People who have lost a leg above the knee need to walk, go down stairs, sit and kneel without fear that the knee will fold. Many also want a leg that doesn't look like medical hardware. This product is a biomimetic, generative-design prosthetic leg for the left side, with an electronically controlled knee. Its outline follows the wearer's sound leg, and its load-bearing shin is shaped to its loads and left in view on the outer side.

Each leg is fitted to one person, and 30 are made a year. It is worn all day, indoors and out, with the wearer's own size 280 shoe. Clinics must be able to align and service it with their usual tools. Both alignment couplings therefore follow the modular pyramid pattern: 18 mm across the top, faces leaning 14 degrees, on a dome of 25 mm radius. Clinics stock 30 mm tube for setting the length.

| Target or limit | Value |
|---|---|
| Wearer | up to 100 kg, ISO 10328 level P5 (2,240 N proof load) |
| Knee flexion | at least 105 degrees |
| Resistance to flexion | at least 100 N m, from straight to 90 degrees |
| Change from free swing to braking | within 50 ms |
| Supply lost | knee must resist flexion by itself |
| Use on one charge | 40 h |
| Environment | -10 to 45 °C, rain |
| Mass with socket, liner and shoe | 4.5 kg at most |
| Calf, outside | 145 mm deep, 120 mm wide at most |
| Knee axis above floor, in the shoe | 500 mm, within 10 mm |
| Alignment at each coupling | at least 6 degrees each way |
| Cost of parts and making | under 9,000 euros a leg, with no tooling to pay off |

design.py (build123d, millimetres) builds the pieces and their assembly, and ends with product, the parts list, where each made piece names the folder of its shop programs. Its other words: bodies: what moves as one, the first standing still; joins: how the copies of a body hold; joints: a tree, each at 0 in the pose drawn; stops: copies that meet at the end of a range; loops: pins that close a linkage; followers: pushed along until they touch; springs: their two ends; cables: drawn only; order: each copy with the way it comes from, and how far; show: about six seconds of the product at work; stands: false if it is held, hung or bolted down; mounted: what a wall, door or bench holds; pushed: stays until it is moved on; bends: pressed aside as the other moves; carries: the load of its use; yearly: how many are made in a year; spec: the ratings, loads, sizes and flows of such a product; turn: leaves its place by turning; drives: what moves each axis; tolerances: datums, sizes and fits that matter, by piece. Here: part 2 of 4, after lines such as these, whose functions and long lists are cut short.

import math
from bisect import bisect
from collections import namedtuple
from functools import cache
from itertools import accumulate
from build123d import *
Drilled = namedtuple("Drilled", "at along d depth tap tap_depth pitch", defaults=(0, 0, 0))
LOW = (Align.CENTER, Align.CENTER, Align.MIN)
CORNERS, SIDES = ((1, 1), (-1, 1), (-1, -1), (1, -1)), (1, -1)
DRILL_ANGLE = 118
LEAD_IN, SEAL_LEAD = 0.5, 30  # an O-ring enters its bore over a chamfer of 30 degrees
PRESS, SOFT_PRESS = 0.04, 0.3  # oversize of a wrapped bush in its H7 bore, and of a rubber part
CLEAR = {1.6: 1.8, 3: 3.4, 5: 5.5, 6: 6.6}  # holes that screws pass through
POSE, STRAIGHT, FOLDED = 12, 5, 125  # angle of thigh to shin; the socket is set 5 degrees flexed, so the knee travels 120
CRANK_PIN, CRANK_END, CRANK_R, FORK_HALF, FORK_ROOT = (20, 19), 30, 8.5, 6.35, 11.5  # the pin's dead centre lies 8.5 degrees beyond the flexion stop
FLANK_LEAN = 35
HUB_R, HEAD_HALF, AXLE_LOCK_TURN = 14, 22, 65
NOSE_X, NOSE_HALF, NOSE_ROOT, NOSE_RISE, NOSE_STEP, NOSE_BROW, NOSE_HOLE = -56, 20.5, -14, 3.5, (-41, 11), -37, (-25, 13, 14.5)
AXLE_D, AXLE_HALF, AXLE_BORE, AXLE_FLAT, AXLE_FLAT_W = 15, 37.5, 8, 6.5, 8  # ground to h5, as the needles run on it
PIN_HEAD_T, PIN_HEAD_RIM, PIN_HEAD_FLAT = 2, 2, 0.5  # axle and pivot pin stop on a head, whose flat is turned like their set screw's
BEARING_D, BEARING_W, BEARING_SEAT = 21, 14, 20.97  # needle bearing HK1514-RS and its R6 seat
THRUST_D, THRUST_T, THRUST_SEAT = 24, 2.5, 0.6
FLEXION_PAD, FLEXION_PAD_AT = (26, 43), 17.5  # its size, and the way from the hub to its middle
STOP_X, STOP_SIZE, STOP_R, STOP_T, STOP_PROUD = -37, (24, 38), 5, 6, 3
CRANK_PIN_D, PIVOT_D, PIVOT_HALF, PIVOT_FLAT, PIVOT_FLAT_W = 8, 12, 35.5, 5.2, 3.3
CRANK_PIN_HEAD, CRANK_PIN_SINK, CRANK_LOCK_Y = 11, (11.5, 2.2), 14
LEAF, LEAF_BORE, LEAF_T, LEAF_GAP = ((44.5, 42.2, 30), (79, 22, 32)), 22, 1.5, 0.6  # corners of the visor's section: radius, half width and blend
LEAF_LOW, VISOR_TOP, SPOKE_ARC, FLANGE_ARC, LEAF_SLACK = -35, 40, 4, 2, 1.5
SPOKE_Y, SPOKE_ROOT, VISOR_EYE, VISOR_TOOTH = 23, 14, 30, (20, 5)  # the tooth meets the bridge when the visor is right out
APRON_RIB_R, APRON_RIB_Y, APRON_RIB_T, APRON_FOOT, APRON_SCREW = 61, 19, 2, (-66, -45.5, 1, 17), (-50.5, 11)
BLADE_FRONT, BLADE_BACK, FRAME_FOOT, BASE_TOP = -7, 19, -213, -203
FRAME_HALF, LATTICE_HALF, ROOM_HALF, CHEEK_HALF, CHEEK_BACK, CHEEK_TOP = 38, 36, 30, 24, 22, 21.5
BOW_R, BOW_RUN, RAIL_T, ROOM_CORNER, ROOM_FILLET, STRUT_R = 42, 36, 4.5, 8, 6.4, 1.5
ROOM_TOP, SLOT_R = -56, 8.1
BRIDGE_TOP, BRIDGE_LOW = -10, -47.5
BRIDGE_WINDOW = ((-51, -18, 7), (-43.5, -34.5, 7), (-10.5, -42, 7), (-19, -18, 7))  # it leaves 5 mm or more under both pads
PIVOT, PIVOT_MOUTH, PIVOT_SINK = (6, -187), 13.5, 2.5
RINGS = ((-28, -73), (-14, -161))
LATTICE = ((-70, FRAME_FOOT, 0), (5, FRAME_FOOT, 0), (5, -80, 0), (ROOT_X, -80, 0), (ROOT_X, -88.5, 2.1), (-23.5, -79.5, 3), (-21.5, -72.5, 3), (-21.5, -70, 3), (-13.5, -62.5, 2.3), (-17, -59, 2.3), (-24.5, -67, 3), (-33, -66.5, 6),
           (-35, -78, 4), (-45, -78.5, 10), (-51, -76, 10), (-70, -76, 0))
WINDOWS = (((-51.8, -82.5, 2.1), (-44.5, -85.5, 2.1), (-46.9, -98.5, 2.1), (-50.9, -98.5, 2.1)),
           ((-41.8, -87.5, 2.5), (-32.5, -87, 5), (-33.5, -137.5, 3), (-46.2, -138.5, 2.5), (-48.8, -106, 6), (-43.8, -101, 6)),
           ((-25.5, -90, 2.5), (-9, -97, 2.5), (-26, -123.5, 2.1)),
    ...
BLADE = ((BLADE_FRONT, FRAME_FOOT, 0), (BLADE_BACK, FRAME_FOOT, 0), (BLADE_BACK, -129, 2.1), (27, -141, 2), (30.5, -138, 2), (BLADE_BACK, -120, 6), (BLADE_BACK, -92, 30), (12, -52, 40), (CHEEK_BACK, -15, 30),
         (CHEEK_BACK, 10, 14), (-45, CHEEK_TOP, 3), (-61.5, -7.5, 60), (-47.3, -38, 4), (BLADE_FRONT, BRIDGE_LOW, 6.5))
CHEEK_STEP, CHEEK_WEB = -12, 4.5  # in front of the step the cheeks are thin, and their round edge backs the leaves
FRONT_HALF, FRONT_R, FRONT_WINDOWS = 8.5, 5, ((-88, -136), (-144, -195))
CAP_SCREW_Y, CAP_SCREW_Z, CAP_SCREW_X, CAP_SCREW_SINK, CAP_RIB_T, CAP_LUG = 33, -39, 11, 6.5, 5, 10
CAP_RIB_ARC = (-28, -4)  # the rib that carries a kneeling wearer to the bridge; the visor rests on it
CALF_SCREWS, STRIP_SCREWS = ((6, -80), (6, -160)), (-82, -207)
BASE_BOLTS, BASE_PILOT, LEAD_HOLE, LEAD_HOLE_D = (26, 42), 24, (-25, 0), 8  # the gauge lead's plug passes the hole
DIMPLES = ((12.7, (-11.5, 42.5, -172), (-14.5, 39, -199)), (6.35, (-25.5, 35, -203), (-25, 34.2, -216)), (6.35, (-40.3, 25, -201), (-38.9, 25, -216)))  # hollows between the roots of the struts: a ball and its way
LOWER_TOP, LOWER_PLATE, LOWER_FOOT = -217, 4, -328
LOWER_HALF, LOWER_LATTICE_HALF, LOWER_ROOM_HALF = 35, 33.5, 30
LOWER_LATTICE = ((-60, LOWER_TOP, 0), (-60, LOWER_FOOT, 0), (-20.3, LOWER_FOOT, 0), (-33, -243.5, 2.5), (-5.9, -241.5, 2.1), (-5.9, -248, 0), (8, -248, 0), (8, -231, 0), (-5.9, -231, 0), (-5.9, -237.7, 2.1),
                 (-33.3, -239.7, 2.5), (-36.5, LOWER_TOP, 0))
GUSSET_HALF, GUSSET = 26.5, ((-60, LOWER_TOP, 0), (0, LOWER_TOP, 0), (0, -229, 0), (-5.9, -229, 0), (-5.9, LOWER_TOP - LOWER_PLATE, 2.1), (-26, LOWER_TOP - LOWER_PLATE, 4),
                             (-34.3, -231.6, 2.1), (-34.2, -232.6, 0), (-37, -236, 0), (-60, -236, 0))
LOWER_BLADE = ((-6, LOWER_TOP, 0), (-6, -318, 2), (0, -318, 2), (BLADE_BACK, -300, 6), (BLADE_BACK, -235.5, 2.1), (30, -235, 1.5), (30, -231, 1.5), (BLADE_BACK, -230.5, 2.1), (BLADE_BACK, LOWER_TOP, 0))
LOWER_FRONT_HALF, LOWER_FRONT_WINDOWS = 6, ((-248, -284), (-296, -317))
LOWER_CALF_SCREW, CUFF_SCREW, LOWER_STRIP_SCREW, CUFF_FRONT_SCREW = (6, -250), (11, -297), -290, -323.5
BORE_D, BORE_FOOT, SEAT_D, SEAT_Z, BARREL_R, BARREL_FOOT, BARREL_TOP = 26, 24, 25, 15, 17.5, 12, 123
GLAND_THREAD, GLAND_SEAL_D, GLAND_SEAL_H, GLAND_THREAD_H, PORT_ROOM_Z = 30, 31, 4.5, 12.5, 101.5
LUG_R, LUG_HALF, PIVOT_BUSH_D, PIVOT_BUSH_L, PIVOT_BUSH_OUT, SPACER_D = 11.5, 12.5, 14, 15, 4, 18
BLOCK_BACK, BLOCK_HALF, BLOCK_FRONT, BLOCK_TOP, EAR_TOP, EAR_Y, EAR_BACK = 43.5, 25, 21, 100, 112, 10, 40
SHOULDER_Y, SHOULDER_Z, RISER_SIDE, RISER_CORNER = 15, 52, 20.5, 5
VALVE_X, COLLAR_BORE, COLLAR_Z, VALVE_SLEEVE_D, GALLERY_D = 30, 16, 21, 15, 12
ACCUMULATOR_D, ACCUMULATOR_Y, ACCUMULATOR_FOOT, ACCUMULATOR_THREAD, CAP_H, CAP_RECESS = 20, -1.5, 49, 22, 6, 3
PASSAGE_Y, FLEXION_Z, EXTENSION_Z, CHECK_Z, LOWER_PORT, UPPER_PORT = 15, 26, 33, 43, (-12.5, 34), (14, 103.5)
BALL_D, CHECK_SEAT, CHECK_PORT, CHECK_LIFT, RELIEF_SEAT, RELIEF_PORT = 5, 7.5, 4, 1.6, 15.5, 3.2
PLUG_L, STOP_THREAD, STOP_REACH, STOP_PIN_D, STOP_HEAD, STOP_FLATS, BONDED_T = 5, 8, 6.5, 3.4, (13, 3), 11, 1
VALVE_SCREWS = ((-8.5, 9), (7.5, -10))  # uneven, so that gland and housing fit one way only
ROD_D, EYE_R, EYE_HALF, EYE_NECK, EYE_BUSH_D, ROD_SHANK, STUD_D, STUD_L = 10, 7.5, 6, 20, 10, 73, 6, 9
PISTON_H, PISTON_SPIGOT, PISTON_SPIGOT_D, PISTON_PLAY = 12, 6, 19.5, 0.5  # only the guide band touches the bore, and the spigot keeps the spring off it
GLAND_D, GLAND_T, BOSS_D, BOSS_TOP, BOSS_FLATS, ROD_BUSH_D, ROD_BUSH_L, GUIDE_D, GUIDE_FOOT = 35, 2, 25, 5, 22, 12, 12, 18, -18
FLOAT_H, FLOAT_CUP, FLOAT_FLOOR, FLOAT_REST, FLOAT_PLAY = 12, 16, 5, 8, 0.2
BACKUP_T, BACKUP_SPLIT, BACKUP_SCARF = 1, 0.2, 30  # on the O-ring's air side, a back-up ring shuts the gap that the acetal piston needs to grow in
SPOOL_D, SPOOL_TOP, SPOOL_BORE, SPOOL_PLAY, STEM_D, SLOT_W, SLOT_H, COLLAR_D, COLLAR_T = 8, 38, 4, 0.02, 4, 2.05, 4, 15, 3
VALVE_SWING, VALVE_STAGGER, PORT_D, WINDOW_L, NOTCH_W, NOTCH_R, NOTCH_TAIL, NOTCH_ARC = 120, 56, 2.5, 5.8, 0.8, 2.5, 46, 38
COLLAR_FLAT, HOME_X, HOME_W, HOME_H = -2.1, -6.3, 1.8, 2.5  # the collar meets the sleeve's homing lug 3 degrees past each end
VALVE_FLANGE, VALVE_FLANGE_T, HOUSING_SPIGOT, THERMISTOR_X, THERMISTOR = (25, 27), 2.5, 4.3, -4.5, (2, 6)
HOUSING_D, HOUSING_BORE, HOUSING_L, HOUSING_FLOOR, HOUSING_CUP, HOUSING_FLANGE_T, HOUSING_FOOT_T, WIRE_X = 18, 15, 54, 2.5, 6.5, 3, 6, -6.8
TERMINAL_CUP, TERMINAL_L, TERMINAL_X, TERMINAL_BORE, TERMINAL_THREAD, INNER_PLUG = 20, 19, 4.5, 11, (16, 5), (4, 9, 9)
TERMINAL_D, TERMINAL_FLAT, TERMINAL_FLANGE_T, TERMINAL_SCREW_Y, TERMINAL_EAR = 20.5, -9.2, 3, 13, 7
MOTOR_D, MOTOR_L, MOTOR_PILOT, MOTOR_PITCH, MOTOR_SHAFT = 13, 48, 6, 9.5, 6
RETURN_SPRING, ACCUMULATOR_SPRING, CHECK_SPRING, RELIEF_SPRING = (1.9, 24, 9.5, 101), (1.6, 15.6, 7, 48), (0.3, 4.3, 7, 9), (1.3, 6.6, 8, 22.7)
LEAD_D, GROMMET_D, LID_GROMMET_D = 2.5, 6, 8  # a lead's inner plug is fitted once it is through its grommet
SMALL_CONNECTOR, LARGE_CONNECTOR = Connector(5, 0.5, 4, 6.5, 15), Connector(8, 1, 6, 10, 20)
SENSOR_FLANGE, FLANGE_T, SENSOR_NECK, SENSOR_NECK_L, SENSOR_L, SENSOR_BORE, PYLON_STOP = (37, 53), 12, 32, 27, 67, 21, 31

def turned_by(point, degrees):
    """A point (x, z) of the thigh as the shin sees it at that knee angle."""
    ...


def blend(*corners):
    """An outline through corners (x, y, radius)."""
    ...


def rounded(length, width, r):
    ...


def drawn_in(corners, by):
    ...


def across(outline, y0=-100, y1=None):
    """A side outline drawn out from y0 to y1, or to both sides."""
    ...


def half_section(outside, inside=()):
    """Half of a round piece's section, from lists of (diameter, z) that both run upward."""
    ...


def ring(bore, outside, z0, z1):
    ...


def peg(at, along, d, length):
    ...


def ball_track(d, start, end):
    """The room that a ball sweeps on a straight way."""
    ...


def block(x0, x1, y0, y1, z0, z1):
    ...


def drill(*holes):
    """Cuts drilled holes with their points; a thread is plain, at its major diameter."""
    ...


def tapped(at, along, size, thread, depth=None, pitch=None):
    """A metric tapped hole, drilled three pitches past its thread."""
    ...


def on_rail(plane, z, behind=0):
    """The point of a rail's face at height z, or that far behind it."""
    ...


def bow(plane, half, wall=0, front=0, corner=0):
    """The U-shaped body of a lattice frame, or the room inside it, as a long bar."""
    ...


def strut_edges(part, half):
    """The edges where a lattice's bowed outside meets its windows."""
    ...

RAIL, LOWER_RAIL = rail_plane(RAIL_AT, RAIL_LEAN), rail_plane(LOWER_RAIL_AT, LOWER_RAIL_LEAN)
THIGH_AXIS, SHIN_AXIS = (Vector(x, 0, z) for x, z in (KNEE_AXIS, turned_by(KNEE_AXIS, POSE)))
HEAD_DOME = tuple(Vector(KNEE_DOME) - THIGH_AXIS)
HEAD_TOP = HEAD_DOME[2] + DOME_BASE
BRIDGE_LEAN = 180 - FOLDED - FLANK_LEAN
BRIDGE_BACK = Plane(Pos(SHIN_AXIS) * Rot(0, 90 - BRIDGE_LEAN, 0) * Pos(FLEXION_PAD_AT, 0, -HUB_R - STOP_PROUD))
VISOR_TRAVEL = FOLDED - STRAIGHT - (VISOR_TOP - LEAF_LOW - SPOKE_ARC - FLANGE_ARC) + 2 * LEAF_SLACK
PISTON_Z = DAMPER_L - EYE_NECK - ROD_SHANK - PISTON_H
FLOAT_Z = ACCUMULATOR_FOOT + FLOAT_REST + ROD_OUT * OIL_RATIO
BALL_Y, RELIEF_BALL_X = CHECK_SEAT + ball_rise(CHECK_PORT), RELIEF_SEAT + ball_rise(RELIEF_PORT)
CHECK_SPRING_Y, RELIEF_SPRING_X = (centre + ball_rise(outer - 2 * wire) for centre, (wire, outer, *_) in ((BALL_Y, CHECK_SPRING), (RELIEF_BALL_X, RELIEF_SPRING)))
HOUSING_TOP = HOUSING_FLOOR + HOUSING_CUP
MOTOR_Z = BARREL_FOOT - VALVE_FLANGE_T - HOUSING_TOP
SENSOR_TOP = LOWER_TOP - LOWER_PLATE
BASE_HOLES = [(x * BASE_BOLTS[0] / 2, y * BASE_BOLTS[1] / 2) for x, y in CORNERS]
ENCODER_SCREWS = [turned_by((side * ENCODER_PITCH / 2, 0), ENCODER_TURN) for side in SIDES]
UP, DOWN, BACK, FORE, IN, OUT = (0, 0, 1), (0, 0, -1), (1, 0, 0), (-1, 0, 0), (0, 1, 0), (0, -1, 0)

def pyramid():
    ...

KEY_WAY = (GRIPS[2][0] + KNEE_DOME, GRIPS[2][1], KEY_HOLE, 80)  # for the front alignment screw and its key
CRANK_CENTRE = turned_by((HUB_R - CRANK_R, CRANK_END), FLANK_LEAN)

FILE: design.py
def head_outline():
    """Hub, crank and the nose, whose underside lies flat on the extension pad when the knee is straight."""
    chin, throat = ((x, NOSE_RISE / math.cos(math.radians(STRAIGHT)) + x * math.tan(math.radians(STRAIGHT))) for x in (NOSE_X, 0))
    flank = [(*turned_by((HUB_R, way), FLANK_LEAN), 0) for way in (0, CRANK_END)]
    with BuildSketch() as outline:
        with BuildLine():
            CenterArc((0, 0), HUB_R, 0, 360)
        make_face()
        add(blend((NOSE_BROW, HEAD_TOP, 0), (*NOSE_STEP, 5), (NOSE_X, NOSE_STEP[1], 0.8), (*chin, 0.8), (*throat, 0), *flank, (CRANK_CENTRE[0], HEAD_TOP, 0)))
        with Locations(Pos(CRANK_CENTRE) * Rot(0, 0, 180)):
            Circle(CRANK_R)
        fillet([outline.vertices().sort_by_distance(corner)[0] for corner in ((-HUB_R, NOSE_RISE), (CRANK_CENTRE[0] - CRANK_R, HEAD_TOP))], 5)
    return outline.sketch


THRUST_Y, CRANK_PIN_SEAT = HEAD_HALF - THRUST_SEAT, CRANK_PIN_SINK[1] - HEAD_HALF
AXLE_LOCK_WAY, CRANK_LOCK_WAY = Vector(BACK).rotate(Axis.Y, AXLE_LOCK_TURN), Vector(UP).rotate(Axis.Y, FLANK_LEAN)
CRANK_LOCK_AT, CRANK_WALL = Vector(CRANK_PIN[0], CRANK_LOCK_Y, CRANK_PIN[1]), math.dist(CRANK_PIN, CRANK_CENTRE) + CRANK_R
AXLE_LOCK, CRANK_LOCK = tapped(AXLE_LOCK_WAY * HUB_R, -AXLE_LOCK_WAY, 6, 9.5, 11), tapped(CRANK_LOCK_AT + CRANK_LOCK_WAY * CRANK_WALL, -CRANK_LOCK_WAY, 4, 9.5, 11)
APRON_SCREWS = [(APRON_SCREW[0], side * APRON_SCREW[1]) for side in SIDES]
APRON_TAPS = [tapped((x, y, NOSE_STEP[1]), DOWN, 3, 7) for x, y in APRON_SCREWS]


def make_knee_head():
    with BuildPart() as part:
        add(across(head_outline(), -HEAD_HALF))
        with Locations(HEAD_DOME):
            add(pyramid())
        add([block(NOSE_X - 1, NOSE_ROOT, *sorted((side * NOSE_HALF, side * 30)), -30, 50) for side in SIDES], mode=Mode.SUBTRACT)
        add(block(FORK_ROOT, 50, -FORK_HALF, FORK_HALF, -30, 50), mode=Mode.SUBTRACT)
        add([peg((x, -30, z), IN, d, 60) for x, z, d in ((0, 0, AXLE_D), (*CRANK_PIN, CRANK_PIN_D), NOSE_HOLE)], mode=Mode.SUBTRACT)
        add([peg((CRANK_PIN[0], CRANK_PIN_SEAT, CRANK_PIN[1]), OUT, *CRANK_PIN_SINK), *(peg((0, side * THRUST_Y, 0), (0, side, 0), THRUST_D, 5) for side in SIDES)], mode=Mode.SUBTRACT)
        drill(AXLE_LOCK, CRANK_LOCK, *APRON_TAPS)
    return part.part


def leaf_section(depth):
    """All that lies that deep inside the visor's face, in the level plane ahead of the knee axis."""
    half = ((-LEAF_BORE / 2, LEAF[0][1], 0), *((-r, y, corner) for r, y, corner in LEAF))
    corners = (*half, *((x, -y, corner) for x, y, corner in half[::-1]))
    return drawn_in(corners, depth) if depth else blend(*corners)


def band(inner, y0=-60, y1=60):
    """A strip of that plane, from a radius outward."""
    return blend((-100, y0, 0), (-inner, y0, 0), (-inner, y1, 0), (-100, y1, 0))


def swung(outline, low, high):
    """A section swung up about the knee axis, between two angles."""
    return [Solid.revolve(Rot(0, low, 0) * face, high - low, Axis.Y) for face in outline.faces()]


RIB_SLOT = CAP_RIB_T / 2 + 0.75


def make_knee_apron():
    low, high, depth = LEAF_LOW - STRAIGHT, VISOR_TOP - STRAIGHT, LEAF_T + LEAF_GAP
    top, body, (x0, x1, z0, z1) = high + LEAF_SLACK, leaf_section(depth), APRON_FOOT
    with BuildPart() as part:
        add(swung(body & band(LEAF_BORE), low, top + FLANGE_ARC))
        room = leaf_section(depth + LEAF_T)
        add(swung(room - band(APRON_RIB_R), low - 1, top + FLANGE_ARC + 1), mode=Mode.SUBTRACT)
        add(swung(room - [band(APRON_RIB_R, side * APRON_RIB_Y, side * (APRON_RIB_Y - APRON_RIB_T)) for side in SIDES], low + FLANGE_ARC, top), mode=Mode.SUBTRACT)
        add(swung(band(LEAF_BORE, APRON_RIB_T - APRON_RIB_Y, APRON_RIB_Y - APRON_RIB_T), high, top + FLANGE_ARC + 1), mode=Mode.SUBTRACT)
        for side in SIDES:
            add(swung(band(LEAF_BORE, *(side * SPOKE_Y + s * (LEAF_T / 2 + LEAF_GAP) for s in SIDES)), low + FLANGE_ARC, top), mode=Mode.SUBTRACT)
        add(swung(band(LEAF_BORE, -RIB_SLOT, RIB_SLOT), low - 1, CAP_RIB_ARC[1] - STRAIGHT + LEAF_SLACK), mode=Mode.SUBTRACT)
        add(block(x0, x1, -APRON_RIB_Y, APRON_RIB_Y, z0, z1) - block(NOSE_X, 0, -30, 30, -10, NOSE_STEP[1]))
        add([Pos(-THIGH_AXIS) * peg(*KEY_WAY), *(peg((x, y, z1), DOWN, CLEAR[3], z1 - z0) for x, y in APRON_SCREWS)], mode=Mode.SUBTRACT)
    return part.part


def make_knee_visor():
    reach, tooth_d = VISOR_TOOTH
    tooth = turned_by((-reach, 0), -BRIDGE_LEAN - VISOR_TRAVEL - math.degrees(math.acos((HUB_R + STOP_PROUD - tooth_d / 2) / reach)))
    edges = [[turned_by((0, side * SPOKE_ROOT / 2), angle), *(turned_by((-r, 0), angle) for r in (APRON_RIB_R - 1, 90))] for side, angle in zip(SIDES, (VISOR_TOP, VISOR_TOP - SPOKE_ARC))]
    with BuildSketch() as spoke:
        add(blend(*((*corner, 0) for corner in edges[0] + edges[1][::-1])))
        Circle(VISOR_EYE / 2)
        SlotCenterPoint(Vector(tooth) / 2, tooth, tooth_d)
        Circle(THRUST_D / 2 + 0.2, mode=Mode.SUBTRACT)
    with BuildPart() as part:
        add(swung((leaf_section(0) & band(LEAF_BORE)) - leaf_section(LEAF_T), LEAF_LOW, VISOR_TOP))
        beyond_wall = swung(band(APRON_RIB_R) - leaf_section(LEAF_T / 2), 0, 90)
        add([across(spoke.sketch, side * SPOKE_Y - LEAF_T / 2, side * SPOKE_Y + LEAF_T / 2) - beyond_wall for side in SIDES])
        add(swung(band(LEAF_BORE, -RIB_SLOT, RIB_SLOT), LEAF_LOW - 1, CAP_RIB_ARC[1]), mode=Mode.SUBTRACT)
        add(Rot(0, POSE, 0) * Pos(-THIGH_AXIS) * peg(*KEY_WAY), mode=Mode.SUBTRACT)
    return part.part


def pin_profile(d, z0, z1):
    return ((d - 1, z0), (d, z0 + LEAD_IN), (d, z1 - LEAD_IN), (d - 1, z1))


def headed(d, under, tip):
    """A pin whose head lies below under."""
    head, back = round(d + 2 * PIN_HEAD_RIM), under - PIN_HEAD_T
    return ((head - 1, back), (head, back + LEAD_IN), (head, under), (d, under), *pin_profile(d, under, tip)[2:])


def make_thrust_washer():
    return round_piece(((THRUST_D + PRESS, 0), (THRUST_D + PRESS, THRUST_T - LEAD_IN), (THRUST_D - 2, THRUST_T)), ((AXLE_D + 0.2, 0), (AXLE_D + 0.2, THRUST_T)))


AXLE_HEAD = -FRAME_HALF - 0.3
AXLE_OUTSIDE = headed(AXLE_D, AXLE_HEAD, AXLE_HALF)


def make_knee_axle():
    with BuildPart() as part:
        revolve(half_section(AXLE_OUTSIDE, ((AXLE_BORE, AXLE_HEAD - PIN_HEAD_T), (AXLE_BORE, AXLE_HALF))))
        add([block(AXLE_FLAT, 10, -10, 10, -AXLE_FLAT_W / 2, AXLE_FLAT_W / 2), block(AXLE_D / 2 + PIN_HEAD_FLAT, 20, -10, 10, -50, 0)], mode=Mode.SUBTRACT)
    return part.part


MAGNET_HOLDER = ((AXLE_BORE - 1.1, -8), (AXLE_BORE - 0.1, -7.5), (AXLE_BORE - 0.1, 0), (12, 0), (12, 3.5))
MAGNET_SEAT = (6.1, 3)


def make_magnet_holder():
    with BuildPart() as part:
        revolve(half_section(MAGNET_HOLDER))
        add(peg((0, 0, MAGNET_HOLDER[-1][1]), DOWN, *MAGNET_SEAT), mode=Mode.SUBTRACT)
    return part.part


CRANK_PIN_OUTSIDE = (*pin_profile(CRANK_PIN_HEAD, CRANK_PIN_SEAT - PIN_HEAD_T, 0)[:2], (CRANK_PIN_HEAD, CRANK_PIN_SEAT), (CRANK_PIN_D - 0.03, CRANK_PIN_SEAT), *pin_profile(CRANK_PIN_D - 0.03, 0, HEAD_HALF - 0.5)[2:])
CRANK_PIN_GROOVE = (CRANK_PIN_D - 1, CRANK_LOCK_Y - 2.2, CRANK_LOCK_Y + 2.2)  # for its set screw


def make_crank_pin():
    return round_piece(CRANK_PIN_OUTSIDE, grooves=[CRANK_PIN_GROOVE])


# ================================================================ lattice frames
def frame_room(wall=0):
    return bow(RAIL, LATTICE_HALF, LATTICE_HALF - ROOM_HALF + wall, RAIL_T + wall, ROOM_CORNER)


def lower_room():
    return bow(LOWER_RAIL, LOWER_LATTICE_HALF, LOWER_LATTICE_HALF - LOWER_ROOM_HALF, RAIL_T, ROOM_CORNER)


def hollow(room, z0, z1, closed):
    """The room between two heights, rounded where it meets the plate that closes it."""
    with BuildPart() as part:
        add(room & block(-100, 50, -50, 50, z0, z1))
        fillet([e for e in part.edges().group_by(Axis.Z)[closed] if e.center().X < 49], ROOM_FILLET)
    return part.part


def slot_outline(half, z0, z1, r0, r1, x=0):
    """A slot as it is seen from behind, with the radii of its lower and upper corners."""
    return Plane.YZ.offset(x) * blend((-half, z0, r0), (half, z0, r0), (half, z1, r1), (-half, z1, r1))


def rear_slot(half, z0, z1, r0, r1, x=-70):
    return Solid.extrude(slot_outline(half, z0, z1, r0, r1, x), (120, 0, 0))


def front_window(z0, z1, half):
    return Solid.extrude(slot_outline(half, z0, z1, FRONT_R, FRONT_R, -70), (60, 0, 0))


def stop_plan(size, squeeze=0):
    return rounded(size[0] + squeeze, size[1] + squeeze, STOP_R + squeeze / 2)


def stop_pad(size):
    with BuildPart() as part:
        extrude(stop_plan(size, SOFT_PRESS), STOP_T)
    return part.part


def make_extension_pad():
    return stop_pad(STOP_SIZE)


def make_flexion_pad():
    return stop_pad(FLEXION_PAD)


STOP_AT, FLEXION_SEAT = (STOP_X, 0, SHIN_AXIS.Z + NOSE_RISE - STOP_T), BRIDGE_BACK.offset(STOP_PROUD - STOP_T)
CAP_HOLES = [Drilled((CAP_SCREW_X, side * CAP_SCREW_Y, CAP_SCREW_Z), FORE, CLEAR[3], CAP_SCREW_X - CHEEK_STEP + 1) for side in SIDES]
CALF_HOLES = [tapped((x, FRAME_HALF, z), OUT, 3, 9) for x, z in CALF_SCREWS]
ENCODER_HOLES = [tapped(SHIN_AXIS + (x, FRAME_HALF, z), OUT, 2.5, 5.5) for x, z in ENCODER_SCREWS]
STRIP_HOLES = [tapped(on_rail(RAIL, z), RAIL.x_dir, 3, 6) for z in STRIP_SCREWS]
BASE_TAPS = [tapped((x, y, FRAME_FOOT), UP, 6, 12.5, 14) for x, y in BASE_HOLES]
BASE_LEAD = Drilled((*LEAD_HOLE, FRAME_FOOT), UP, LEAD_HOLE_D, 11)
PIVOT_LOCK = tapped((BLADE_BACK, ROOM_HALF + 3, PIVOT[1]), FORE, 3, 9)
RING_SEAT, RING_BORE = 32.8, 6


def make_lattice_frame():
    with BuildPart() as part:
        add(bow(RAIL, LATTICE_HALF) & across(blend(*LATTICE)))
        add([across(blend(*window)) for window in WINDOWS], mode=Mode.SUBTRACT)
        fillet(strut_edges(part.part, LATTICE_HALF), STRUT_R)
        add(across(blend(*BLADE), -FRAME_HALF))
        add(hollow(frame_room(), BASE_TOP, ROOM_TOP, 0), mode=Mode.SUBTRACT)
        add(rear_slot(ROOM_HALF, ROOM_TOP - 1, BRIDGE_LOW - 0.5, 0, SLOT_R), mode=Mode.SUBTRACT)
        extrude(BRIDGE_BACK * rounded(140, 2 * CHEEK_HALF, 0), 60, mode=Mode.SUBTRACT)
        add(rear_slot(CHEEK_HALF, BRIDGE_TOP, 30, SLOT_R, 0), mode=Mode.SUBTRACT)
        add([front_window(*heights, FRONT_HALF) & bow(RAIL, LATTICE_HALF, front=-3) for heights in FRONT_WINDOWS], mode=Mode.SUBTRACT)
        add([peg((x, -50, z), IN, d, 100) for x, z, d in ((SHIN_AXIS.X, SHIN_AXIS.Z, BEARING_SEAT), (*PIVOT, PIVOT_D))], mode=Mode.SUBTRACT)
        add(across(blend(*BRIDGE_WINDOW)), mode=Mode.SUBTRACT)
        add(peg((0, 0, FRAME_FOOT), UP, BASE_PILOT, BASE_TOP - FRAME_FOOT + 1), mode=Mode.SUBTRACT)
        add([block(-70, CHEEK_STEP, *sorted((side * (CHEEK_HALF + CHEEK_WEB), side * 50)), BRIDGE_LOW - 4, 30) for side in SIDES], mode=Mode.SUBTRACT)
        add([ball_track(d, *((x, side * y, z) for x, y, z in way)) for side in SIDES for d, *way in DIMPLES], mode=Mode.SUBTRACT)
        add([peg((x, side * RING_SEAT, z), (0, side * way, 0), d, depth) for side in SIDES for x, z in RINGS for way, d, depth in ((1, RING_BORE, 10), (-1, CLEAR[3], 8))], mode=Mode.SUBTRACT)
        add(peg((PIVOT[0], PIVOT_SINK - FRAME_HALF, PIVOT[1]), OUT, PIVOT_MOUTH, 5), mode=Mode.SUBTRACT)
        for seat, size in ((Pos(STOP_AT), STOP_SIZE), (FLEXION_SEAT, FLEXION_PAD)):
            extrude(seat * stop_plan(size), 30, mode=Mode.SUBTRACT)
        add([peg(h.at, BACK, CAP_SCREW_SINK, 15) for h in CAP_HOLES], mode=Mode.SUBTRACT)
        drill(*CAP_HOLES, *CALF_HOLES, *ENCODER_HOLES, *STRIP_HOLES, *BASE_TAPS, BASE_LEAD, PIVOT_LOCK)
    return part.part


LOWER_SIDE_HOLES = [tapped((x, LOWER_HALF, z), OUT, 3, 7) for x, z in (LOWER_CALF_SCREW, CUFF_SCREW)]
LOWER_FRONT_HOLES = [tapped(on_rail(LOWER_RAIL, z), LOWER_RAIL.x_dir, 3, 6) for z in (LOWER_STRIP_SCREW, CUFF_FRONT_SCREW)]
LOWER_TOP_HOLES = [Drilled((x, y, FRAME_FOOT), DOWN, CLEAR[6], FRAME_FOOT - SENSOR_TOP + 1) for x, y in BASE_HOLES] + [Drilled((*LEAD_HOLE, LOWER_TOP), DOWN, LEAD_HOLE_D, LOWER_PLATE + 1)]


def base_pad():
    """The raised seat by which the lower lattice is clamped between frame and load sensor."""
    return rounded(*SENSOR_FLANGE, 5.5)


def make_lower_lattice():
    with BuildPart() as part:
        add(bow(LOWER_RAIL, LOWER_LATTICE_HALF) & across(blend(*LOWER_LATTICE)))
        fillet([e for e in strut_edges(part.part, LOWER_LATTICE_HALF) if e.center().Z < LOWER_TOP - 0.1], STRUT_R)
        add(across(blend(*LOWER_BLADE), -LOWER_HALF))
        add(bow(LOWER_RAIL, LOWER_LATTICE_HALF) & across(blend(*GUSSET), -GUSSET_HALF))
        add(hollow(lower_room(), LOWER_FOOT - 20, LOWER_TOP - LOWER_PLATE, -1), mode=Mode.SUBTRACT)
        add([front_window(*heights, LOWER_FRONT_HALF) for heights in LOWER_FRONT_WINDOWS], mode=Mode.SUBTRACT)
        extrude(Plane.XY.offset(LOWER_TOP) * base_pad(), FRAME_FOOT - LOWER_TOP)
        add(peg((0, 0, FRAME_FOOT), DOWN, BASE_PILOT, FRAME_FOOT - SENSOR_TOP + 1), mode=Mode.SUBTRACT)
        drill(*LOWER_SIDE_HOLES, *LOWER_FRONT_HOLES, *LOWER_TOP_HOLES)
    return part.part


# ================================================================ damper
def cylinder_plan(half_width=BLOCK_HALF, corner=3):
    """The barrel and the valve block behind it, in one outline."""
    slant = math.atan2(half_width, BLOCK_FRONT) + math.acos(BARREL_R / math.hypot(BLOCK_FRONT, half_width))
    touch = (BARREL_R * math.cos(slant), BARREL_R * math.sin(slant))
    half = ((*touch, 0), (BLOCK_FRONT, half_width, 10), (BLOCK_BACK, half_width, corner))
    with BuildSketch() as plan:
        add(blend(*half, *((x, -y, r) for x, y, r in half[::-1])))
        Circle(BARREL_R)
    return plan.sketch


def shoulder_plan():
    """Above the valves, the block's sides follow the accumulator and the riser."""
    with BuildSketch() as plan:
        add(cylinder_plan(RISER_SIDE, RISER_CORNER))
        add(blend((-30, -SHOULDER_Y, 0), (-30, -30, 0), (50, -30, 0), (50, -SHOULDER_Y, 0)), mode=Mode.SUBTRACT)
        Circle(BARREL_R)
        fillet(plan.vertices().sort_by_distance((11, -SHOULDER_Y))[0], SLOT_R)
        fillet(plan.vertices().sort_by_distance((BLOCK_BACK, -SHOULDER_Y))[0], BLOCK_BACK - VALVE_X)
    return plan.sketch


def ear_plan():
    """The barrel, and the ear on its inner side that takes the upper passage."""
    with BuildSketch() as plan:
        add(cylinder_plan(RISER_SIDE, RISER_CORNER))
        add(blend((-30, EAR_Y, 0), (-30, -30, 0), (50, -30, 0), (50, 30, 0), (EAR_BACK, 30, 0), (EAR_BACK, EAR_Y, 0)), mode=Mode.SUBTRACT)
        Circle(BARREL_R)
        fillet(plan.vertices().sort_by_distance((15, EAR_Y))[0], 3.5)
    return plan.sketch


def lug_outline():
    return blend((-LUG_R, BARREL_FOOT, 0), (-LUG_R, -LUG_R, LUG_R), (LUG_R, -LUG_R, LUG_R), (LUG_R, BARREL_FOOT, 0))


def plugged(at, along, depth, size=5):
    return tapped(at, along, size, PLUG_L + 1.6, depth)


def ball_bore(at, along, seat, port, through):
    """The bore that guides a ball down to its seat, at that depth, and the port through the seat."""
    cone = (STOP_THREAD - 1 - port) / 2 / math.tan(math.radians(DRILL_ANGLE / 2))
    return tapped(at, along, STOP_THREAD, STOP_REACH + 0.7, seat - cone, 1), Drilled(at, along, port, through)


# The riser to the upper chamber is drilled from both ends. Each chamber refills from the gallery past a check ball; the relief ball lets the lower one out into it
RISER = [plugged((VALVE_X, PASSAGE_Y, z), way, (EAR_TOP - BARREL_FOOT) / 2, 6) for z, way in ((BARREL_FOOT, UP), (EAR_TOP, DOWN))]
FOOT_PASSAGE = plugged((VALVE_X, -PASSAGE_Y, BARREL_FOOT), UP, CHECK_Z - BARREL_FOOT)
FILL_PORT, TOP_PORT = (plugged((x, y, z), FORE, x - 3, size) for x, (y, z), size in ((BLOCK_BACK, LOWER_PORT, 6), (EAR_BACK, UPPER_PORT, 5)))
BALL_BORES, BALL_PORTS = zip(*(ball_bore((VALVE_X, side * BLOCK_HALF, CHECK_Z), (0, -side, 0), BLOCK_HALF - CHECK_SEAT, CHECK_PORT, BLOCK_HALF - 4) for side in SIDES),
                             ball_bore((BLOCK_BACK, 0, CHECK_Z), FORE, BLOCK_BACK - RELIEF_SEAT, RELIEF_PORT, BLOCK_BACK - BORE_D / 2 + 0.5))
THROTTLE_BORES = [plugged((VALVE_X, side * BLOCK_HALF, z), (0, -side, 0), BLOCK_HALF - 6) for side, z in zip(SIDES, (EXTENSION_Z, FLEXION_Z))]
VALVE_TAPS = [tapped((VALVE_X + x, y, BARREL_FOOT), UP, 3, 7.5) for x, y in VALVE_SCREWS]

PLUGGED = [FOOT_PASSAGE, TOP_PORT, *THROTTLE_BORES]
GLAND_SEAL_Z, GLAND_THREAD_Z, CAP_THREAD_Z, CAP_DRILL_Z = BARREL_TOP - GLAND_SEAL_H, BARREL_TOP - GLAND_THREAD_H, BLOCK_TOP - CAP_H - 0.5, BLOCK_TOP - CAP_H - 4
SEAL_RAMP = LEAD_IN / math.tan(math.radians(SEAL_LEAD))
MAIN_BORE = ((SEAT_D, SEAT_Z), (SEAT_D, BORE_FOOT), (BORE_D, BORE_FOOT), (BORE_D, PORT_ROOM_Z - SEAL_RAMP), (BORE_D + 1, PORT_ROOM_Z), (GLAND_THREAD - 1, PORT_ROOM_Z), (GLAND_THREAD - 1, GLAND_THREAD_Z),
             (GLAND_THREAD, GLAND_THREAD_Z), (GLAND_THREAD, GLAND_SEAL_Z), (GLAND_SEAL_D, GLAND_SEAL_Z), (GLAND_SEAL_D, BARREL_TOP - SEAL_RAMP), (GLAND_SEAL_D + 1, BARREL_TOP))
VALVE_BORE = ((COLLAR_BORE + 1, BARREL_FOOT), (COLLAR_BORE, BARREL_FOOT + SEAL_RAMP), (COLLAR_BORE, COLLAR_Z), (VALVE_SLEEVE_D, COLLAR_Z), (VALVE_SLEEVE_D, SPOOL_TOP), (GALLERY_D, SPOOL_TOP),
              (GALLERY_D, ACCUMULATOR_FOOT + 1))
ACCUMULATOR_BORE = ((ACCUMULATOR_D, ACCUMULATOR_FOOT), (ACCUMULATOR_D, CAP_DRILL_Z - SEAL_RAMP), (ACCUMULATOR_THREAD - 1, CAP_DRILL_Z), (ACCUMULATOR_THREAD - 1, CAP_THREAD_Z),
                    (ACCUMULATOR_THREAD, CAP_THREAD_Z), (ACCUMULATOR_THREAD, BLOCK_TOP))


def make_cylinder():
    with BuildPart() as part:
        extrude(Plane.XY.offset(BARREL_FOOT) * cylinder_plan(), SHOULDER_Z - BARREL_FOOT)
        extrude(Plane.XY.offset(SHOULDER_Z) * shoulder_plan(), BLOCK_TOP - SHOULDER_Z)
        extrude(Plane.XY.offset(BLOCK_TOP) * ear_plan(), EAR_TOP - BLOCK_TOP)
        add(peg((0, 0, EAR_TOP), UP, 2 * BARREL_R, BARREL_TOP - EAR_TOP))
        add(across(lug_outline(), -LUG_HALF))
        add(peg((0, -20, 0), IN, PIVOT_BUSH_D, 40), mode=Mode.SUBTRACT)
        revolve(half_section(MAIN_BORE), mode=Mode.SUBTRACT)
        add([Pos(VALVE_X, y) * Solid.revolve(half_section(bore), 360, Axis.Z) for y, bore in ((0, VALVE_BORE), (ACCUMULATOR_Y, ACCUMULATOR_BORE))], mode=Mode.SUBTRACT)
        drill(*RISER, *PLUGGED, FILL_PORT, *BALL_BORES, *BALL_PORTS, *VALVE_TAPS)
    return part.part


def round_piece(outside, inside=(), grooves=(), inner_grooves=()):
    """A turned piece; grooves are (root diameter, from, to)."""
    with BuildPart() as part:
        revolve(half_section(outside, inside))
        for d, z0, z1 in grooves:
            add(ring(d, 100, z0, z1), mode=Mode.SUBTRACT)
        for d, z0, z1 in inner_grooves:
            add(ring(0, d, z0, z1), mode=Mode.SUBTRACT)
    return part.part


def waist(groove, r):
    """Cuts a groove with round corners."""
    d, z0, z1 = groove
    add(Solid.revolve(Plane.XZ * blend((d / 2, z0, r), (40, z0, 0), (40, z1, 0), (d / 2, z1, r)), 360, Axis.Z), mode=Mode.SUBTRACT)


# The pivot pin goes in from the inner side; each spacer is pressed over the end of its bush, and comes with the damper
PIVOT_PIN = headed(PIVOT_D - 0.03, -FRAME_HALF, PIVOT_HALF)
PIVOT_FLAT_ENDS = [side * PIVOT_FLAT_W / 2 - PIVOT_LOCK.at[1] for side in (-1, 1)]
SPACER_L, SPACER_SEAT = ROOM_HALF - LUG_HALF - 0.15, PIVOT_BUSH_OUT + 0.5
SPACER = pin_profile(SPACER_D, 0, SPACER_L), ((PIVOT_BUSH_D + 0.6, 0), (PIVOT_BUSH_D - 0.05, LEAD_IN), (PIVOT_BUSH_D - 0.05, SPACER_SEAT), (PIVOT_D + 0.2, SPACER_SEAT), (PIVOT_D + 0.2, SPACER_L))


def make_pivot_pin():
    with BuildPart() as part:
        revolve(half_section(PIVOT_PIN))
        add([block(PIVOT_FLAT, 10, -10, 10, *PIVOT_FLAT_ENDS), block(PIVOT_D / 2 + PIN_HEAD_FLAT, 20, -10, 10, -50, -FRAME_HALF + 1)], mode=Mode.SUBTRACT)
    return part.part


def make_pivot_spacer():
    return round_piece(*SPACER)


# The rod's origin is its lower shoulder; its studs are locked in blind holes
STUD_CORE = STUD_D - 1.4
ROD = ((STUD_CORE, -STUD_L), (STUD_D, 0.7 - STUD_L), (STUD_D, 0), (ROD_D - 1.03, 0), (ROD_D - 0.03, 1), (ROD_D - 0.03, ROD_SHANK - 1), (ROD_D - 1.03, ROD_SHANK), (STUD_D, ROD_SHANK),
       (STUD_D, ROD_SHANK + STUD_L - 0.7), (STUD_CORE, ROD_SHANK + STUD_L))
ROD_RELIEFS, RELIEF_R = ((STUD_CORE, -2, 0), (STUD_CORE, ROD_SHANK, ROD_SHANK + 2)), 0.5


def make_piston_rod():
    with BuildPart() as part:
        revolve(half_section(ROD))
        for relief in ROD_RELIEFS:
            waist(relief, RELIEF_R)
    return part.part


PISTON_D = BORE_D - PISTON_PLAY
PISTON = ((PISTON_SPIGOT_D - 1, -PISTON_SPIGOT), (PISTON_SPIGOT_D, LEAD_IN - PISTON_SPIGOT), (PISTON_SPIGOT_D, 0), (PISTON_D - 1, 0), (PISTON_D, LEAD_IN), (PISTON_D, PISTON_H - LEAD_IN), (PISTON_D - 1, PISTON_H))
PISTON_TAP = tapped((0, 0, PISTON_H), DOWN, STUD_D, STUD_L + 1.5)
PISTON_SEAL, PISTON_BAND = (21, 2, 4.2), (23, 6.2, 10.35)  # the seal's groove is that of ISO 7425-1


def make_piston_seal():
    root, crest = PISTON_SEAL[0] - SOFT_PRESS, BORE_D + 0.4
    return round_piece(((crest - 1.2, -1), (crest, -0.3), (crest, 0.3), (crest - 1.2, 1)), ((root + 1.6, -1), (root, -0.3), (root, 0.3), (root + 1.6, 1)))


def make_guide_band():
    with BuildPart() as part:
        add(ring(PISTON_BAND[0], BORE_D - 0.04, 0, 4))
        add(block(0, 20, -0.75, 0.75, 0, 4), mode=Mode.SUBTRACT)
    return part.part


def make_piston():
    with BuildPart() as part:
        add(round_piece(PISTON, grooves=[PISTON_SEAL, PISTON_BAND]))
        drill(PISTON_TAP)
    return part.part


def eye_outline():
    with BuildSketch() as outline:
        add(blend((-EYE_HALF, 0, 0), (-EYE_HALF, -EYE_NECK, 0), (EYE_HALF, -EYE_NECK, 0), (EYE_HALF, 0, 0)))
        Circle(EYE_R)
        fillet(outline.vertices().filter_by_position(Axis.Y, -6, -3), 8)
    return outline.sketch


EYE_TAP = tapped((0, 0, -EYE_NECK), UP, STUD_D, STUD_L + 1.5, STUD_L + 3.2)


def make_rod_eye():
    with BuildPart() as part:
        add(across(eye_outline(), -EYE_HALF))
        add(peg((0, -10, 0), IN, EYE_BUSH_D, 20), mode=Mode.SUBTRACT)
        drill(EYE_TAP)
    return part.part


# The gland's origin is the top of the barrel; its thread is M30 x 1
GLAND_FOOT, GLAND_CLEAR, WIPER = 0.5 - GLAND_THREAD_H, ROD_D + 0.15, (14, 3)
GLAND = (((GUIDE_D - 1, GUIDE_FOOT), (GUIDE_D, GUIDE_FOOT + LEAD_IN), (GUIDE_D, GLAND_FOOT), (GLAND_THREAD - 1.4, GLAND_FOOT), (GLAND_THREAD, GLAND_FOOT + 0.7), (GLAND_THREAD, 0.2 - GLAND_SEAL_H),
          (GLAND_SEAL_D - 0.06, 0.2 - GLAND_SEAL_H), (GLAND_SEAL_D - 0.06, 0), (GLAND_D, 0), (GLAND_D, GLAND_T - 0.5), (GLAND_D - 1, GLAND_T), (BOSS_D, GLAND_T), (BOSS_D, BOSS_TOP - LEAD_IN), (BOSS_D - 1, BOSS_TOP)),
         ((ROD_BUSH_D + 1, GUIDE_FOOT), (ROD_BUSH_D, GUIDE_FOOT + LEAD_IN), (ROD_BUSH_D, GUIDE_FOOT + ROD_BUSH_L), (GLAND_CLEAR, GUIDE_FOOT + ROD_BUSH_L), (GLAND_CLEAR, BOSS_TOP - WIPER[1]), (WIPER[0], BOSS_TOP - WIPER[1]), (WIPER[0], BOSS_TOP)))
GLAND_RELIEF, GLAND_SEAL, ROD_SEAL = (28.5, -6.3, 0.2 - GLAND_SEAL_H), (28.6, -3.2, -1.2), (14, -4, 0)


def make_rod_seal():
    """Its two lips face the oil."""
    outer, inner = ROD_SEAL[0], ROD_D
    corners = ((outer + SOFT_PRESS, -1.5), (outer - 0.1, 0.5), (outer - 0.1, 2), (inner + 0.1, 2), (inner + 0.1, 0.5), (inner - SOFT_PRESS, -1.5), (inner + 1, -1.5), ((outer + inner) / 2, 0.3), (outer - 1, -1.5))
    with BuildPart() as part:
        revolve(Plane.XZ * blend(*((d / 2, z, 0) for d, z in corners)))
    return part.part


def make_gland():
    with BuildPart() as part:
        add(round_piece(*GLAND, [GLAND_RELIEF, GLAND_SEAL], [ROD_SEAL]))
        add([block(-20, 20, y, y + 10, GLAND_T, 20) for y in (BOSS_FLATS / 2, -BOSS_FLATS / 2 - 10)], mode=Mode.SUBTRACT)
    return part.part


# A ball stop's origin is the face of the block; its pin guides the spring and limits a check ball's lift. Its thread is M8 x 1
STOP_TIP, STOP_TOP = BALL_Y + BALL_D / 2 + CHECK_LIFT - BLOCK_HALF, BONDED_T + STOP_HEAD[1]
BALL_STOP = ((STOP_PIN_D - 0.8, STOP_TIP), (STOP_PIN_D, STOP_TIP + 0.4), (STOP_PIN_D, -STOP_REACH), (STOP_THREAD - 1.4, -STOP_REACH), (STOP_THREAD, 0.7 - STOP_REACH), (STOP_THREAD, BONDED_T),
             (STOP_HEAD[0], BONDED_T), (STOP_HEAD[0], STOP_TOP - LEAD_IN), (STOP_HEAD[0] - 1, STOP_TOP))
STOP_RELIEF, STOP_FLATS_Z = (STOP_THREAD - 1.4, BONDED_T - 1.6, BONDED_T), BONDED_T + 1


def make_ball_stop():
    with BuildPart() as part:
        add(round_piece(BALL_STOP, grooves=[STOP_RELIEF]))
        add([block(-10, 10, y, y + 5, STOP_FLATS_Z, 10) for y in (STOP_FLATS / 2, -STOP_FLATS / 2 - 5)], mode=Mode.SUBTRACT)
    return part.part


def make_fill_valve():
    with BuildPart() as part:
        revolve(half_section(((4.6, -PLUG_L), (6, 0.7 - PLUG_L), (6, 4), (5, 4.5))))
        with BuildSketch(Plane.XY.offset(0.3)):
            RegularPolygon(4, 6, major_radius=False)
        extrude(amount=2.5)
    return part.part


def radial(turn):
    return Vector(1, 0, 0).rotate(Axis.Z, turn)


def cross_hole(turn, z, across_d):
    """A port right through a round piece."""
    return Drilled(tuple(radial(turn) * (across_d / 2 + 0.2) + (0, 0, z)), tuple(-radial(turn)), PORT_D, across_d + 1)


# As drawn, the sleeve's ports and the spool's flexion hole lie across the leg
SPOOL_TURN = 90 + VALVE_STAGGER / 2
SLEEVE_TURN = SPOOL_TURN - VALVE_SWING / 2
VALVE_SLEEVE = ((VALVE_SLEEVE_D + PRESS, COLLAR_Z - HOME_H), (VALVE_SLEEVE_D + PRESS, SPOOL_TOP - LEAD_IN), (VALVE_SLEEVE_D - 0.6, SPOOL_TOP))
FEED_GROOVES = [(11.4, z - 2.1, z + 2.1) for z in (FLEXION_Z, EXTENSION_Z)]
SLEEVE_PORTS = [cross_hole(90 - SLEEVE_TURN, z, FEED_GROOVES[0][0]) for z in (FLEXION_Z, EXTENSION_Z)]
HOME_LUG = ((-10, -HOME_W / 2, COLLAR_Z - HOME_H), (HOME_X, HOME_W / 2, COLLAR_Z))


def make_valve_sleeve():
    """Each groove feeds two ports that face each other, so the oil doesn't push the spool aside."""
    with BuildPart() as part:
        add(round_piece(VALVE_SLEEVE, ((SPOOL_D, COLLAR_Z - HOME_H), (SPOOL_D, SPOOL_TOP)), FEED_GROOVES))
        add(block(-10, 10, -10, 10, 0, COLLAR_Z) - block(*(v for pair in zip(*HOME_LUG) for v in pair)), mode=Mode.SUBTRACT)
        drill(*SLEEVE_PORTS)
    return part.part


COLLAR_TOP, STEM_END = COLLAR_Z - 0.1, MOTOR_Z + HOUSING_FLOOR
SPOOL = ((STEM_D - 0.8, STEM_END), (STEM_D - 0.05, STEM_END + 0.8), (STEM_D - 0.05, COLLAR_TOP - COLLAR_T), (COLLAR_D, COLLAR_TOP - COLLAR_T), (COLLAR_D, COLLAR_TOP), (SPOOL_D - SPOOL_PLAY, COLLAR_TOP),
         (SPOOL_D - SPOOL_PLAY, SPOOL_TOP - LEAD_IN), (SPOOL_D - 1, SPOOL_TOP))
COLLAR_DRAIN = Drilled((COLLAR_FLAT, 0, COLLAR_TOP - COLLAR_T / 2), BACK, 1.5, -COLLAR_FLAT)  # the stem seal sees only the accumulator's pressure
SPOOL_HOLES = [Drilled((0, 0, SPOOL_TOP), DOWN, d, SPOOL_TOP - z) for d, z in ((SPOOL_BORE, FLEXION_Z - 2), (PORT_D, COLLAR_DRAIN.at[2] - 0.9))]
FLEXION_HOLE = cross_hole(-VALVE_STAGGER / 2, FLEXION_Z, SPOOL_D)
NOTCHES = [(z, NOTCH_TAIL + side * VALVE_STAGGER / 2 + opposite) for side, z in zip(SIDES, (EXTENSION_Z, FLEXION_Z)) for opposite in (0, 180)]


def notch_land(turn):
    """What a metering notch leaves of the spool: it starts level with the skin at that angle, and deepens toward its window."""
    corner = Vector(SPOOL_D / 2, -NOTCH_R * math.tan(math.radians(NOTCH_ARC / 2)))
    far = corner + radial(-90 - NOTCH_ARC) * 12
    return Rot(0, 0, turn) * blend((corner.X, 12, 0), (corner.X, corner.Y, NOTCH_R), (far.X, far.Y, 0), (-12, far.Y, 0), (-12, 12, 0))


def extension_window():
    return Plane.YZ * Pos(0, EXTENSION_Z) * rounded(WINDOW_L, PORT_D, PORT_D / 2)


def make_valve_spool():
    """Turned on from open, it first throttles and shuts the flexion ports, and then, with those shut, the extension ports. The oil leaves by its hollow."""
    with BuildPart() as part:
        add(round_piece(SPOOL))
        for z, turn in NOTCHES:
            extrude(Plane.XY.offset(z) * (rounded(10, 10, 1) - notch_land(turn)), NOTCH_W / 2, both=True, mode=Mode.SUBTRACT)
        extrude(extension_window(), SPOOL_D, both=True, mode=Mode.SUBTRACT)
        add([block(-10, COLLAR_FLAT, -10, 10, STEM_END, COLLAR_Z), block(-SLOT_W / 2, SLOT_W / 2, -5, 5, 0, STEM_END + SLOT_H)], mode=Mode.SUBTRACT)
        drill(*SPOOL_HOLES, FLEXION_HOLE, COLLAR_DRAIN)
    return part.part


def valve_flange():
    return rounded(*VALVE_FLANGE, 4)


# The valve gland's origin is the foot of the valve block; one spigot centres it there, and the other centres the motor housing
SPIGOT_H, GLAND_END, SPIGOT_D, FLANGE_BLANK = COLLAR_TOP - COLLAR_T - 0.1 - BARREL_FOOT, -VALVE_FLANGE_T - HOUSING_SPIGOT, COLLAR_BORE - 0.03, 34
VALVE_GLAND = (((SPIGOT_D - 1, GLAND_END), (SPIGOT_D, GLAND_END + LEAD_IN), (SPIGOT_D, -VALVE_FLANGE_T), (FLANGE_BLANK, -VALVE_FLANGE_T), (FLANGE_BLANK, 0), (SPIGOT_D - 0.03, 0), (SPIGOT_D - 0.03, SPIGOT_H - LEAD_IN), (SPIGOT_D - 1, SPIGOT_H)),
               ((STEM_D + 0.1, GLAND_END), (STEM_D + 0.1, SPIGOT_H)))
SPIGOT_SEALS, STEM_SEAL = [(13.6, z, z + 2) for z in (2.3, GLAND_END + 1.2)], (6.4, 2.3, 4.3)
THERMISTOR_HOLE = Drilled((THERMISTOR_X, 0, GLAND_END), UP, THERMISTOR[0] + 0.1, THERMISTOR[1])


def make_valve_gland():
    with BuildPart() as part:
        add(round_piece(*VALVE_GLAND, SPIGOT_SEALS, [STEM_SEAL]))
        extrude(valve_flange(), 20, both=True, mode=Mode.INTERSECT)
        with Locations(*VALVE_SCREWS):
            Hole(CLEAR[3] / 2, 20)
        drill(THERMISTOR_HOLE)
    return part.part


# The motor housing's origin is the motor's face; the terminal cap is pushed straight into its lower end, so no wire is twisted
MOTOR_SCREWS, HOUSING_SEAT = [(0, side * MOTOR_PITCH / 2) for side in SIDES], HOUSING_TOP - HOUSING_FLANGE_T
HOUSING, HOUSING_WAIST = ((FLANGE_BLANK, -HOUSING_L), (FLANGE_BLANK, HOUSING_TOP)), (HOUSING_D, HOUSING_FOOT_T - HOUSING_L, HOUSING_SEAT)
HOUSING_MOUTH = ((COLLAR_BORE, HOUSING_FLOOR), (COLLAR_BORE, HOUSING_TOP - SEAL_RAMP), (COLLAR_BORE + 1, HOUSING_TOP))
TERMINAL_SEAT = HOUSING_SPIGOT + 0.5 - HOUSING_L
MOTOR_ROOM = ((COLLAR_BORE + 1, -HOUSING_L), (COLLAR_BORE, SEAL_RAMP - HOUSING_L), (COLLAR_BORE, TERMINAL_SEAT), (HOUSING_BORE, TERMINAL_SEAT), (HOUSING_BORE, 0), (MOTOR_PILOT, 0), (MOTOR_PILOT, HOUSING_FLOOR))
HOUSING_HOLES = ((VALVE_SCREWS, CLEAR[3]), (MOTOR_SCREWS, CLEAR[1.6]), ([(WIRE_X, 0)], 1.3))
TERMINAL_SCREWS = [(0, side * TERMINAL_SCREW_Y) for side in SIDES]
TERMINAL_TAPS = [tapped((x, y, -HOUSING_L), UP, 3, HOUSING_FOOT_T + 1) for x, y in TERMINAL_SCREWS]


def housing_foot():
    """Its waist lets a driver by to the valve screws, and its flat clears the strain gauge."""
    with BuildSketch() as plan:
        Circle(TERMINAL_D / 2)
        SlotCenterToCenter(2 * TERMINAL_SCREW_Y, TERMINAL_EAR, 90)
        fillet([plan.vertices().sort_by_distance((x * TERMINAL_EAR / 2, y * TERMINAL_D / 2))[0] for x, y in CORNERS], 3.5)
        with Locations((TERMINAL_FLAT, 0)):
            Rectangle(TERMINAL_D, TERMINAL_D, align=(Align.MAX, Align.CENTER), mode=Mode.SUBTRACT)
    return plan.sketch


def make_motor_housing():
    with BuildPart() as part:
        add(round_piece(HOUSING, MOTOR_ROOM + HOUSING_MOUTH, [HOUSING_WAIST]))
        for plan, amount in ((valve_flange(), HOUSING_TOP), (housing_foot(), -HOUSING_L)):
            extrude(rounded(50, 50, 1) - plan, amount, mode=Mode.SUBTRACT)
        for spots, d in HOUSING_HOLES:
            with Locations(*spots):
                Hole(d / 2, 10)
        drill(*TERMINAL_TAPS)
    return part.part


# The terminal cap's origin is the foot of the housing; the socket is screwed into its thread, M16 x 1, before the inner plug is joined
TERMINAL = ((FLANGE_BLANK, -TERMINAL_L), (FLANGE_BLANK, 0), (SPIGOT_D - 0.03, 0), (SPIGOT_D - 0.03, HOUSING_SPIGOT - LEAD_IN), (SPIGOT_D - 1, HOUSING_SPIGOT))
TERMINAL_SEAL, TERMINAL_ROOF, TERMINAL_TAP_Z = (SPIGOT_SEALS[0][0], 1.1, 3.1), -1.5, TERMINAL_THREAD[1] + 1.5 - TERMINAL_L
TERMINAL_ROOM = ((TERMINAL_THREAD[0], -TERMINAL_L), (TERMINAL_THREAD[0], TERMINAL_TAP_Z), (TERMINAL_THREAD[0] - 1, TERMINAL_TAP_Z), (TERMINAL_THREAD[0] - 1, TERMINAL_ROOF))
INNER_PLUG_Z = TERMINAL_ROOF - 0.5 - INNER_PLUG[2]


def terminal_flange():
    r, tip = TERMINAL_D / 2, TERMINAL_SCREW_Y + TERMINAL_EAR / 2
    half = ((-COLLAR_BORE / 2 - LEAD_IN, r / 2, 8), (-TERMINAL_EAR / 2, tip, 3), (TERMINAL_EAR / 2, tip, 3), (TERMINAL_X + r, r / 2, 8))
    return blend(*half, *((x, -y, corner) for x, y, corner in half[::-1]))


def make_terminal_cap():
    with BuildPart() as part:
        add(round_piece(TERMINAL, grooves=[TERMINAL_SEAL]))
        extrude(terminal_flange(), TERMINAL_L, both=True, mode=Mode.INTERSECT)
        with Locations((TERMINAL_X, 0)):
            add([ring(TERMINAL_CUP, 50, -TERMINAL_L, -TERMINAL_FLANGE_T), Solid.revolve(half_section(TERMINAL_ROOM), 360, Axis.Z)], mode=Mode.SUBTRACT)
        add(peg((0, 0, HOUSING_SPIGOT), DOWN, TERMINAL_BORE, HOUSING_SPIGOT - TERMINAL_ROOF + 0.2), mode=Mode.SUBTRACT)
        with Locations(*TERMINAL_SCREWS):
            Hole(CLEAR[3] / 2, 10)
    return part.part


def make_motor_socket():
    d, length = TERMINAL_THREAD
    return round_piece(((LARGE_CONNECTOR.thread, -2 - LARGE_CONNECTOR.nose), (LARGE_CONNECTOR.thread, -2), (HOUSING_D - 1, -2), (HOUSING_D, -1.5), (HOUSING_D, 0), (d, 0), (d, length)))


def lead_plug(size):
    """Its coupling nut seats on the socket at z = 0."""
    with BuildPart() as part:
        revolve(half_section(((size.d, 0), (size.d, size.length - 6), (LEAD_D + 1.5, size.length))))
        Cylinder(size.thread / 2, size.nose + 0.5, align=LOW, mode=Mode.SUBTRACT)
    return part.part


FLOAT = pin_profile(ACCUMULATOR_D - FLOAT_PLAY, 0, FLOAT_H)
FLOAT_SEAL = (17.4, 1.2, 3.2)
FLOAT_GROOVE = (*FLOAT_SEAL[:2], FLOAT_SEAL[2] + BACKUP_T)


def make_accumulator_piston():
    with BuildPart() as part:
        add(round_piece(FLOAT, grooves=[FLOAT_GROOVE]))
        add(peg((0, 0, FLOAT_FLOOR), UP, FLOAT_CUP, FLOAT_H), mode=Mode.SUBTRACT)
    return part.part


def make_backup_ring():
    with BuildPart() as part:
        add(ring(FLOAT_GROOVE[0], ACCUMULATOR_D - 0.04, 0, BACKUP_T))
        with Locations((ACCUMULATOR_D / 2, 0, BACKUP_T / 2)):
            Box(ACCUMULATOR_D / 2, ACCUMULATOR_D / 2, BACKUP_SPLIT, rotation=(BACKUP_SCARF, 0, 0), mode=Mode.SUBTRACT)
    return part.part


# M22 x 1, with a hexagon for a 4 mm key that also vents the spring's room, under a membrane
CAP_KEY = 4
ACCUMULATOR_CAP = ((ACCUMULATOR_THREAD - 1.4, 0), (ACCUMULATOR_THREAD, 0.7), (ACCUMULATOR_THREAD, CAP_H - 0.7), (ACCUMULATOR_THREAD - 1.4, CAP_H))


def make_accumulator_cap():
    with BuildPart() as part:
        add(round_piece(ACCUMULATOR_CAP))
        add(peg((0, 0, 0), UP, FLOAT_CUP, CAP_RECESS), mode=Mode.SUBTRACT)
        with BuildSketch():
            RegularPolygon(CAP_KEY / 2, 6, major_radius=False)
        extrude(amount=CAP_H, mode=Mode.SUBTRACT)
    return part.part


RETURN_FITTED = PISTON_Z - SEAT_Z
ACCUMULATOR_FITTED = BLOCK_TOP - CAP_H + CAP_RECESS - FLOAT_Z - FLOAT_FLOOR
CHECK_FITTED, RELIEF_FITTED = BLOCK_HALF - STOP_REACH - CHECK_SPRING_Y, BLOCK_BACK - STOP_REACH - RELIEF_SPRING_X


def bush(bore, outside, length):
    with BuildPart() as part:
        Cylinder(outside / 2, length, align=LOW)
        Hole(bore / 2, length)
    return part.part


def coil(spring, length):
    return bush(spring[1] - 2 * spring[0], spring[1], length)


def make_return_spring():
    return coil(RETURN_SPRING, RETURN_FITTED)


def make_accumulator_spring():
    return coil(ACCUMULATOR_SPRING, ACCUMULATOR_FITTED)


def make_check_spring():
    return coil(CHECK_SPRING, CHECK_FITTED)


def make_relief_spring():
    return coil(RELIEF_SPRING, RELIEF_FITTED)
